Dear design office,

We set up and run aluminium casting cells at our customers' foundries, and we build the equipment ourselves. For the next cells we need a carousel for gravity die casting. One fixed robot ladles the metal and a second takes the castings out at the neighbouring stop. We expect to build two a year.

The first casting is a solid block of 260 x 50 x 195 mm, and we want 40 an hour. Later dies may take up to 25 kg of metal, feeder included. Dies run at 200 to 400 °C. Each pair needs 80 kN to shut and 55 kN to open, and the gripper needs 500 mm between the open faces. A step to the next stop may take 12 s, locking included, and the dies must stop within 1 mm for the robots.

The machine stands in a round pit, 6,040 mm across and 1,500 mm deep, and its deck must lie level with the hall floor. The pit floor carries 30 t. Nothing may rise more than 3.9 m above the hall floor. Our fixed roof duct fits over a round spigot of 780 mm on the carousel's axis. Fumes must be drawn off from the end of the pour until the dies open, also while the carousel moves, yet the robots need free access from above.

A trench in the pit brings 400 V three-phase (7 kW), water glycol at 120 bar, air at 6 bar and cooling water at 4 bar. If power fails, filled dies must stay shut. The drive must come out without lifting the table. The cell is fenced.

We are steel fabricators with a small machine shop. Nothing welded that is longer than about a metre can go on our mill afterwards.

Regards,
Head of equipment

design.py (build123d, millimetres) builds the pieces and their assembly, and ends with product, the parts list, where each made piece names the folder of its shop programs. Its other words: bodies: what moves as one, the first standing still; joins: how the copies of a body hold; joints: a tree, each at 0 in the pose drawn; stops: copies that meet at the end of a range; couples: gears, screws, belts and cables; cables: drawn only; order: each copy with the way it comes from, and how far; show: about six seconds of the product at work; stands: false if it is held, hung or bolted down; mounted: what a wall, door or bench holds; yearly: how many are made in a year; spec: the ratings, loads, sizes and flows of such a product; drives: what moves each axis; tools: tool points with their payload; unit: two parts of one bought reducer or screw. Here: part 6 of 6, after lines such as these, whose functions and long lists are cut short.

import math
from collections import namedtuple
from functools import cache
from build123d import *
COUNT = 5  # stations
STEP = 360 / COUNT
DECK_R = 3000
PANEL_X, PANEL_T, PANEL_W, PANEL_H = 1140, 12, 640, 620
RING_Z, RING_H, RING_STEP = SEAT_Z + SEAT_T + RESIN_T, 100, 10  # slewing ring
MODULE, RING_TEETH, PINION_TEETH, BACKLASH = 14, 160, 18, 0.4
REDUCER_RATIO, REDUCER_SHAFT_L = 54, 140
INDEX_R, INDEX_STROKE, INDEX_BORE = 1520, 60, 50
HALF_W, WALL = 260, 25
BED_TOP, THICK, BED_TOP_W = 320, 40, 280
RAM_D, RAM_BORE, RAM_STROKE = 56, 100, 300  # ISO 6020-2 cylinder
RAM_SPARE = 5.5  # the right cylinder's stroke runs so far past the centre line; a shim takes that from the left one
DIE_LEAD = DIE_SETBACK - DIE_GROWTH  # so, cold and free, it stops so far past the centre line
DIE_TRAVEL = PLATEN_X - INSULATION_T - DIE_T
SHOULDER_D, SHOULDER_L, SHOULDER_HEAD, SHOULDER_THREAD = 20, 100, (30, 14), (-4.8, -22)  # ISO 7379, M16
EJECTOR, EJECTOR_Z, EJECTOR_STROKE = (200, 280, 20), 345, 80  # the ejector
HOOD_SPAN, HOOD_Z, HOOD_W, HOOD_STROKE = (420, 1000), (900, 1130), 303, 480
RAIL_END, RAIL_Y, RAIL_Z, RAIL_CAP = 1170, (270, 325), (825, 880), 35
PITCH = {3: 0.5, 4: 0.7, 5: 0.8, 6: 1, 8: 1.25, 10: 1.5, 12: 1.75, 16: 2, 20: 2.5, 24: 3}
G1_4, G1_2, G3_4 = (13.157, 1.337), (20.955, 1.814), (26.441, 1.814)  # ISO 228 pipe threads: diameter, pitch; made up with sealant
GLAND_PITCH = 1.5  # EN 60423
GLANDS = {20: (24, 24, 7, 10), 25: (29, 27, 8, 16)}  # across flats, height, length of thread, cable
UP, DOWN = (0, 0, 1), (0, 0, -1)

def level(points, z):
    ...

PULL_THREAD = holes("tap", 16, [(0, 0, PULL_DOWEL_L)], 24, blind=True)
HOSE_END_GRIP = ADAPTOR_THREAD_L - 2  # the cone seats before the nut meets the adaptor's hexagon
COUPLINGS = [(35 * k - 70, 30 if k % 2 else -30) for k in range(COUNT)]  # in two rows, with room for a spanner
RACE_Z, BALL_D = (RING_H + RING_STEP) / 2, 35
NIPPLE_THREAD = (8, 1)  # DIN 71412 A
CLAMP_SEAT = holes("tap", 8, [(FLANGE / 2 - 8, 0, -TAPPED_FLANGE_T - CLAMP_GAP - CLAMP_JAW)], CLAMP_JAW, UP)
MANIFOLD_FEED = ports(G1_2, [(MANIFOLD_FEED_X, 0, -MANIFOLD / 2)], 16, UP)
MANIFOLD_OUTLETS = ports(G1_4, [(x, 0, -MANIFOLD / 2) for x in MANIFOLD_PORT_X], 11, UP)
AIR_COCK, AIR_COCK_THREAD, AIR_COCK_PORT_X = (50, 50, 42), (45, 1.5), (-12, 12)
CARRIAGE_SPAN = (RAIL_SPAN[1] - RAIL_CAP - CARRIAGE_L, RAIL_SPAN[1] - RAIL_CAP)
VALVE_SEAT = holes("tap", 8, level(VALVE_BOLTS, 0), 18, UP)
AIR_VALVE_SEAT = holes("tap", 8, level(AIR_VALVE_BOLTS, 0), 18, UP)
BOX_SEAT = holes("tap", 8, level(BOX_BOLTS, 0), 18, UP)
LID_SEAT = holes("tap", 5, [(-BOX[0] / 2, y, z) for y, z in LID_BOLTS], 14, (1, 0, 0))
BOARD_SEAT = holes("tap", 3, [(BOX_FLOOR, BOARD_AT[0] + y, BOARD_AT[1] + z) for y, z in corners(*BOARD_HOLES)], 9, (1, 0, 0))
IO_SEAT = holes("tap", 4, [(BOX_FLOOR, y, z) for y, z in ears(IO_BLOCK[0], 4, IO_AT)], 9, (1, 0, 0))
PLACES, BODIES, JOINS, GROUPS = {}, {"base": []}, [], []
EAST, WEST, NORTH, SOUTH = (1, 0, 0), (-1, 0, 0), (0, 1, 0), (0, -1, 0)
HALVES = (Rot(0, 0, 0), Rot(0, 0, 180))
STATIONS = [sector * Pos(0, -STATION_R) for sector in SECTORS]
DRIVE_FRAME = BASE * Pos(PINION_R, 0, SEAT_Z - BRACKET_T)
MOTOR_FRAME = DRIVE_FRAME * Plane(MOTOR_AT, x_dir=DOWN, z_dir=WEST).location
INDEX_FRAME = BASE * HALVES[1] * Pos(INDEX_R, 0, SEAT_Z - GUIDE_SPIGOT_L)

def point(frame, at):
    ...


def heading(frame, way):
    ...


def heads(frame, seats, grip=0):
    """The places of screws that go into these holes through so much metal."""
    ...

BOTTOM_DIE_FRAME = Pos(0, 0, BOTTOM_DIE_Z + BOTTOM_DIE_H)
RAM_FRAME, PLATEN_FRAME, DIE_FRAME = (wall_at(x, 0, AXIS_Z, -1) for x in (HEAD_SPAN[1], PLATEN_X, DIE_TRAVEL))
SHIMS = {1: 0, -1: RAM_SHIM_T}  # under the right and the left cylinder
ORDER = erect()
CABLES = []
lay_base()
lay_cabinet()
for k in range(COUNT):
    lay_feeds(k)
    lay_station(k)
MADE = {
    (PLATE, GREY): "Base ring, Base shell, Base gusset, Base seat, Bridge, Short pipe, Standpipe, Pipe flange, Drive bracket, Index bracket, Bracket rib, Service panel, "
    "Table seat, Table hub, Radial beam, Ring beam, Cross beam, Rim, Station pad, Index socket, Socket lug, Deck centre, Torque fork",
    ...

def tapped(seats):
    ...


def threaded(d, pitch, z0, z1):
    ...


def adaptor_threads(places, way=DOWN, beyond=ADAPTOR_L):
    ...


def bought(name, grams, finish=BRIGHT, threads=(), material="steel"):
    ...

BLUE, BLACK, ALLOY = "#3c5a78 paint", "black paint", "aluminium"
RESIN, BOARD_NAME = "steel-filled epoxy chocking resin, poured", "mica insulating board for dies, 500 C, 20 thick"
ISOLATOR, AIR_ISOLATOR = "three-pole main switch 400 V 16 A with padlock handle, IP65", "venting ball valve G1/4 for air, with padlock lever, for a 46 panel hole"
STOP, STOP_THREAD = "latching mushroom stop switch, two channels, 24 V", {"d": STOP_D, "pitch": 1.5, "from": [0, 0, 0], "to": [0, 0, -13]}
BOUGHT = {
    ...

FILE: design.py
    "Lower resin bed": bought(f"{RESIN}, 2.7 l", 6200, "grey plastic", material="epoxy"),
    "Upper resin bed": bought(f"{RESIN}, 3.1 l", 7100, "grey plastic", material="epoxy"),
    "Head resin bed": bought(f"{RESIN}, 0.85 l", 2000, "grey plastic", material="epoxy"),
    "Dowel grout": bought(f"{RESIN}, 25 ml", 55, "grey plastic", material="epoxy"),
    "Pull dowel": bought("hardened dowel pin with M16 pulling thread, ISO 8735, 25 m6 x 70", 220, threads=tapped(PULL_THREAD)),
    "Shoulder screw": bought("shoulder screw 20 x 100, M16, ISO 7379, 12.9", 346.2, "blackened steel", threaded(16, PITCH[16], *SHOULDER_THREAD), "alloy steel 12.9"),
    "Way wiper": bought("slideway wiper 20 x 6, steel scraper with FKM lip, cut to 35", 20),
    "Hose end": bought("swaged hose end DN19, G3/4 swivel nut, 215 bar", 276, "zinc steel", [threaded(*G3_4, 0, HOSE_END_GRIP)[0] | {"male": False}]),
    "Hose elbow": bought("swaged hose end DN19, swept 90 degrees, long drop, G3/4 swivel nut, 215 bar", 535, "zinc steel", [threaded(*G3_4, 0, HOSE_END_GRIP)[0] | {"male": False}]),
    "Water fountain": bought("die cooling fountain G3/4 x 400, welded stainless steel, 450 C, two 8 x 1 tails with G1/4 swivel ends for 8 mm PTFE hose", 430, "stainless steel", threaded(*G3_4, 0, -14), "stainless steel"),
    "Gallery plug": bought("taper screw plug DIN906 R3/4, steel, hexagon socket 12", 45, "blackened steel", threaded(*G3_4, 0, -12)),
    "Feed tail": bought("hose barb fitting G1/2, hose 13 mm, straight, brass", 70, "brass", threaded(*G1_2, 0, -13), "brass"),
    "Water valve": bought("3/2 water solenoid valve 24 V 6 W, at rest shut to water and open to its air port with check valve, G1/4 swivel nipple, swaged end for 8 mm PTFE hose", 480, "brass", threaded(*G1_4, 0, -8), "brass"),
    "Relief valve": bought("water relief valve G1/2, 6 bar, tail for 8 mm hose", 280, "brass", threaded(*G1_2, 0, -13), "brass"),
    "Grease block": bought("grease divider with nipple and two outlets, G1/2 stud", 300, "#b02820 paint", threaded(*G1_2, 0, -PANEL_T)),
    "Grease nipple": bought("cone grease nipple M8x1 with ball check, zinc plated", 5, "zinc steel", threaded(*NIPPLE_THREAD, 0, -5.5)),
    "Air cock": bought(AIR_ISOLATOR, 480, BLACK, threaded(*AIR_COCK_THREAD, 0, -WALL - 12), ALLOY),
    "Air cock nut": bought(AIR_ISOLATOR, 25, BLACK, [threaded(*AIR_COCK_THREAD, 0, 8)[0] | {"male": False}], ALLOY),
    "Flange clamp": bought("duct flange clamp, tapped M8, for flanges to 16 mm", 150, "blackened steel", tapped(CLAMP_SEAT)),
    "Thermocouple": bought("spring-loaded bayonet thermocouple type K, 6 x 100 with a 118 degree tip, on an M12 adaptor", 70, threads=threaded(12, PITCH[12], 0, -12), material="stainless steel"),
    "Hose tail": bought("swivel hose fitting G1/4, swaged on 8 mm PTFE hose, brass", 50, "brass", threaded(*G1_4, 0, -8), "brass"),
    "Check valve": bought("check valve G1/4 for hot water and steam, 0.3 bar, with a swivel end swaged on 8 mm PTFE hose", 85, "brass", threaded(*G1_4, 0, -8), "brass"),
    "Manifold plug": bought("taper screw plug DIN906 R1/2, steel, hexagon socket 10", 22, "blackened steel", threaded(*G1_2, 0, -10)),
    "Water cock": bought("bulkhead ball cock G1/2 with wing handle and tail for 13 mm hose", 350, "#b02820 paint", threaded(*G1_2, 0, -WALL), "brass"),
    "Valve block": bought("valve block: lockable ball valve, 3/2 shut-off valve 24 V 8 W monitored by two contacts, three 4/3 solenoid valves 24 V 30 W, A and B to tank at rest, with meter-in throttles, pilot check valves and 150 bar reliefs", 33000, BLUE, tapped(VALVE_SEAT)),
    "Air valve": bought("5/3 air solenoid valve, closed centre, with exhaust throttles, and 2/2 purge valve on one base, three coils 24 V 2 W", 1150, ALLOY, tapped(AIR_VALVE_SEAT), ALLOY),
    "Index valve": bought("4/3 solenoid valve 24 V 30 W, A and B to tank at rest, with meter-in throttles and pilot check valves on subplate", 6500, BLUE),
    "Pit stop": bought("emergency stop station 68 x 68, 40 mm head, 2 NC, with screw ears", 200, "yellow plastic", material="PC"),
    "Port block": bought("five-way bulkhead coupling block", 11000, threads=adaptor_threads(level(COUPLINGS, 0))),
    "Inlet box": bought("terminal box IP65 with glands and keyed sockets, 400 V 32 A", 3500, "light grey paint"),
    "Home switch": bought("inductive proximity switch 24 V, 40 x 40, 20 mm range", 250, "orange plastic", material="PBT"),
    "Junction box": bought("die-cast junction box IP65 300 x 240 x 120 with glands", 3600, "light grey paint", tapped(LID_SEAT + BOARD_SEAT + IO_SEAT + BOX_SEAT), ALLOY),
    "Box lid": bought("lid of the die-cast junction box", 600, "light grey paint", material=ALLOY),
    "IO block": bought("fieldbus I/O block 24 V, 16 inputs, 4 thermocouple inputs, 4 high-side outputs of 0.5 A on its logic supply and 12 on an isolated second supply", 300, "light grey plastic", material="PC"),
    "Circuit breaker": bought("three-pole circuit breaker 400 V C6", 400, "light grey plastic", material="PC"),
    "Switch handle": bought(ISOLATOR, 70, "red plastic", [STOP_THREAD | {"male": True}], "PA6"),
    "Main switch": bought(ISOLATOR, 150, "black plastic", [STOP_THREAD | {"male": False}], "PA6"),
    "Door gasket": bought("EPDM foam gasket strip, 5 thick, self-adhesive", 60, "black rubber", material="foam"),
    "Fuse block": bought("24 V distribution block with five 16 A fuses and terminals for the feedback loop", 500, "light grey plastic", material="PC"),
    "Logic fuse block": bought("24 V distribution block with six 4 A fuses and fieldbus terminals", 400, "light grey plastic", material="PC"),
    "Power supply": bought("power supply 400 V to 24 V 40 A", 2500, ALLOY, material=ALLOY),
    "Safety relay": bought("two-channel safety relay 24 V, fused, with 40 A contactors, feedback loop and gate release", 900, "yellow plastic", material="PC"),
    "Bus switch": bought("8-port fieldbus switch 24 V", 600, "light grey plastic", material="PC"),
    "Stop button": bought(STOP, 70, "red plastic", [STOP_THREAD | {"male": True}], "PA6"),
    "Stop nut": bought(STOP, 5, "black plastic", [STOP_THREAD | {"male": False, "to": [0, 0, 6]}], "PA6"),
    "Feed gland": bought("brass cable gland M20 x 1.5, cable 7 to 13 mm, IP68", 47, "nickel-plated", threaded(20, GLAND_PITCH, 0, -GLANDS[20][2]), "brass"),
    "Supply gland": bought("brass cable gland M25 x 1.5, cable 10 to 17 mm, IP68", 73, "nickel-plated", threaded(25, GLAND_PITCH, 0, -GLANDS[25][2]), "brass"),
    "Earth tag": bought("bare ring terminal 6 mm2, M5", 2.2, "tin", material="copper, tinned"),
    "Spring washer": bought("spring lock washer M5, DIN 7980, square section, 5.1 x 8.8 x 1.6", 0.4, "zinc steel"),
    "Lock washer": bought("wedge-lock washer pair M20, 21.4 x 30.7 x 3.4", 10, "zinc steel"),
    "Clamp washer": bought("hardened clamping washer DIN 6340 M12, 13 x 35 x 5", 33, "blackened steel"),
    "Standoff": {"bought": "STANDOFF M5x8"},
    "Clinch nut": {"bought": "CLINCH M6"},
}
STANDARDS = {"Bolt": "ISO4017", "Screw": "ISO4762", "Countersunk screw": "ISO10642", "Dowel": "ISO2338", "Washer": "ISO7089", "Nut": "ISO4032"}
PIECES = {piece: {"folder": piece.lower().replace(" ", "_"), "material": material, "finish": finish} for (material, finish), names in MADE.items() for piece in names.split(", ")}
PIECES |= BOUGHT
PIECES |= {piece: {"bought": f"{STANDARDS[piece.rsplit(' ', 1)[0]]} {piece.split()[-1]}"} for piece in PLACES if piece not in PIECES}

OIL_BAR, AIR_BAR, WATER_BAR = 120, 6, 4
*WATER_IN, WATER_OUT = heads(PLACES["Manifold"][1], MANIFOLD_OUTLETS + MANIFOLD_FEED)
TABLE_TORQUE, TABLE_SPEED = 15000, 18  # 36 N m and 1450 rpm through 480:1, at 87% efficiency
JOINTS = [
    {"name": "table", "type": "hinge", "on": "base", "moves": "table", "at": [0, 0, RING_Z + RACE_Z], "axis": list(UP)},
    {"name": "pinion", "type": "hinge", "on": "base", "moves": "pinion", "at": point(DRIVE_FRAME, (0, 0, 0)), "axis": list(UP)},
    {"name": "rotor", "type": "hinge", "on": "base", "moves": "rotor", "at": point(MOTOR_FRAME, (0, 0, 0)), "axis": heading(MOTOR_FRAME, UP)},
]
DRIVES = [{"joint": "table", "by": ["Motor housing-1", "Motor rotor-1"], "rated": TABLE_TORQUE, "peak": 1.5 * TABLE_TORQUE, "speed": TABLE_SPEED, "brake": True}]
STOPS = []


def cylinder_axis(name, on, frame, way, ends, parts, bore, bar, speed):
    # The rating is the push for both ways
    JOINTS.append({"name": name, "type": "slide", "on": on, "moves": name, "at": point(frame, (0, 0, 0)), "axis": heading(frame, way), "range": ends})
    STOPS.extend({"joint": name, "at": end, "between": parts} for end in ends)
    force = round(math.pi * bore**2 / 4 * bar / 10, -1)
    DRIVES.append({"joint": name, "by": parts, "rated": force, "peak": force, "speed": speed})


cylinder_axis("index pin", "base", INDEX_FRAME, UP, [0, INDEX_STROKE], ["Index cylinder-1", "Index rod-1"], INDEX_BORE, OIL_BAR, 100)
for n, station in enumerate(STATIONS, 1):
    # The left die shuts first, to its cylinder's end, where check valves lock it; the right one then presses on it with stroke to spare.
    for name, half, hand, copy in (("right", HALVES[0], 1, 2 * n - 1), ("left", HALVES[1], -1, 2 * n)):
        end = DIE_TRAVEL + RAM_SPARE - SHIMS[hand]
        cylinder_axis(f"{name} slide {n}", "table", station * half * RAM_FRAME, UP, [end - RAM_STROKE, end], [f"Slide cylinder-{copy}", f"Slide rod-{copy}"], RAM_BORE, OIL_BAR, 100)
    cylinder_axis(f"ejector {n}", "table", station * Pos(0, 0, BED_TOP), UP, [0, EJECTOR_STROKE], [f"Ejector cylinder-{n}", f"Ejector rod-{n}"], 63, OIL_BAR, 100)
    cylinder_axis(f"hood {n}", "table", station * Pos(CARRIAGE_SPAN[0], -sum(RAIL_Y) / 2, sum(RAIL_Z) / 2), WEST, [0, HOOD_STROKE], [f"Hood cylinder-{n}", f"Hood cylinder carriage-{n}"], 40, AIR_BAR, 200)


def at_all(joint, value):
    return {f"{joint} {n}": value for n in range(1, COUNT + 1)}


product = {
    "name": "Five-station gravity die-casting carousel",
    "yearly": 2,
    "pieces": PIECES,
    "bodies": BODIES,
    "joins": JOINS,
    "joints": JOINTS,
    "stops": STOPS,
    "couples": [
        {"follows": "pinion", "drive": "table", "ratio": -RING_TEETH / PINION_TEETH, "between": ["Pinion-1", "Slewing ring outer-1"]},
        {"follows": "rotor", "drive": "pinion", "ratio": REDUCER_RATIO, "between": ["Reducer input-1", "Reducer output-1"], "unit": True},
    ],
    "drives": DRIVES,
    "tools": [{"on": f"Bottom die-{n}", "at": point(station * BOTTOM_DIE_FRAME, (0, 0, 0)), "payload_kg": 25} for n, station in enumerate(STATIONS, 1)],
    "cables": CABLES,
    "order": ORDER,
    "show": [
        {"move": {"index pin": INDEX_STROKE} | at_all("left slide", DIE_TRAVEL + DIE_LEAD), "seconds": 0.7},
        {"move": at_all("right slide", DIE_TRAVEL - DIE_LEAD), "seconds": 0.7},
        {"move": {"index pin": 0} | at_all("hood", HOOD_STROKE), "seconds": 0.6},
        {"move": {"table": STEP}, "seconds": 2},
        {"move": {"index pin": INDEX_STROKE} | at_all("hood", 0), "seconds": 0.6},
        {"move": at_all("right slide", 0) | at_all("left slide", 0), "seconds": 0.7},
        {"move": at_all("ejector", EJECTOR_STROKE), "seconds": 0.5},
        {"move": {"index pin": 0} | at_all("ejector", 0), "seconds": 0.5},
    ],
    "stands": False,
    "mounted": ["Base ring-1", "Base ring-2"],
    "spec": {
        "grams": 27_000_000,
        "size": [2 * DECK_R, 2 * DECK_R, None],
        "volts": 400,
        "watts": 7000,
        "flows": [{"of": "water", "bar": WATER_BAR, "in": point(inlet, (0, 0, 25)), "out": point(WATER_OUT, (0, 0, 25)), "bore": 5} for inlet in WATER_IN],
    },
}
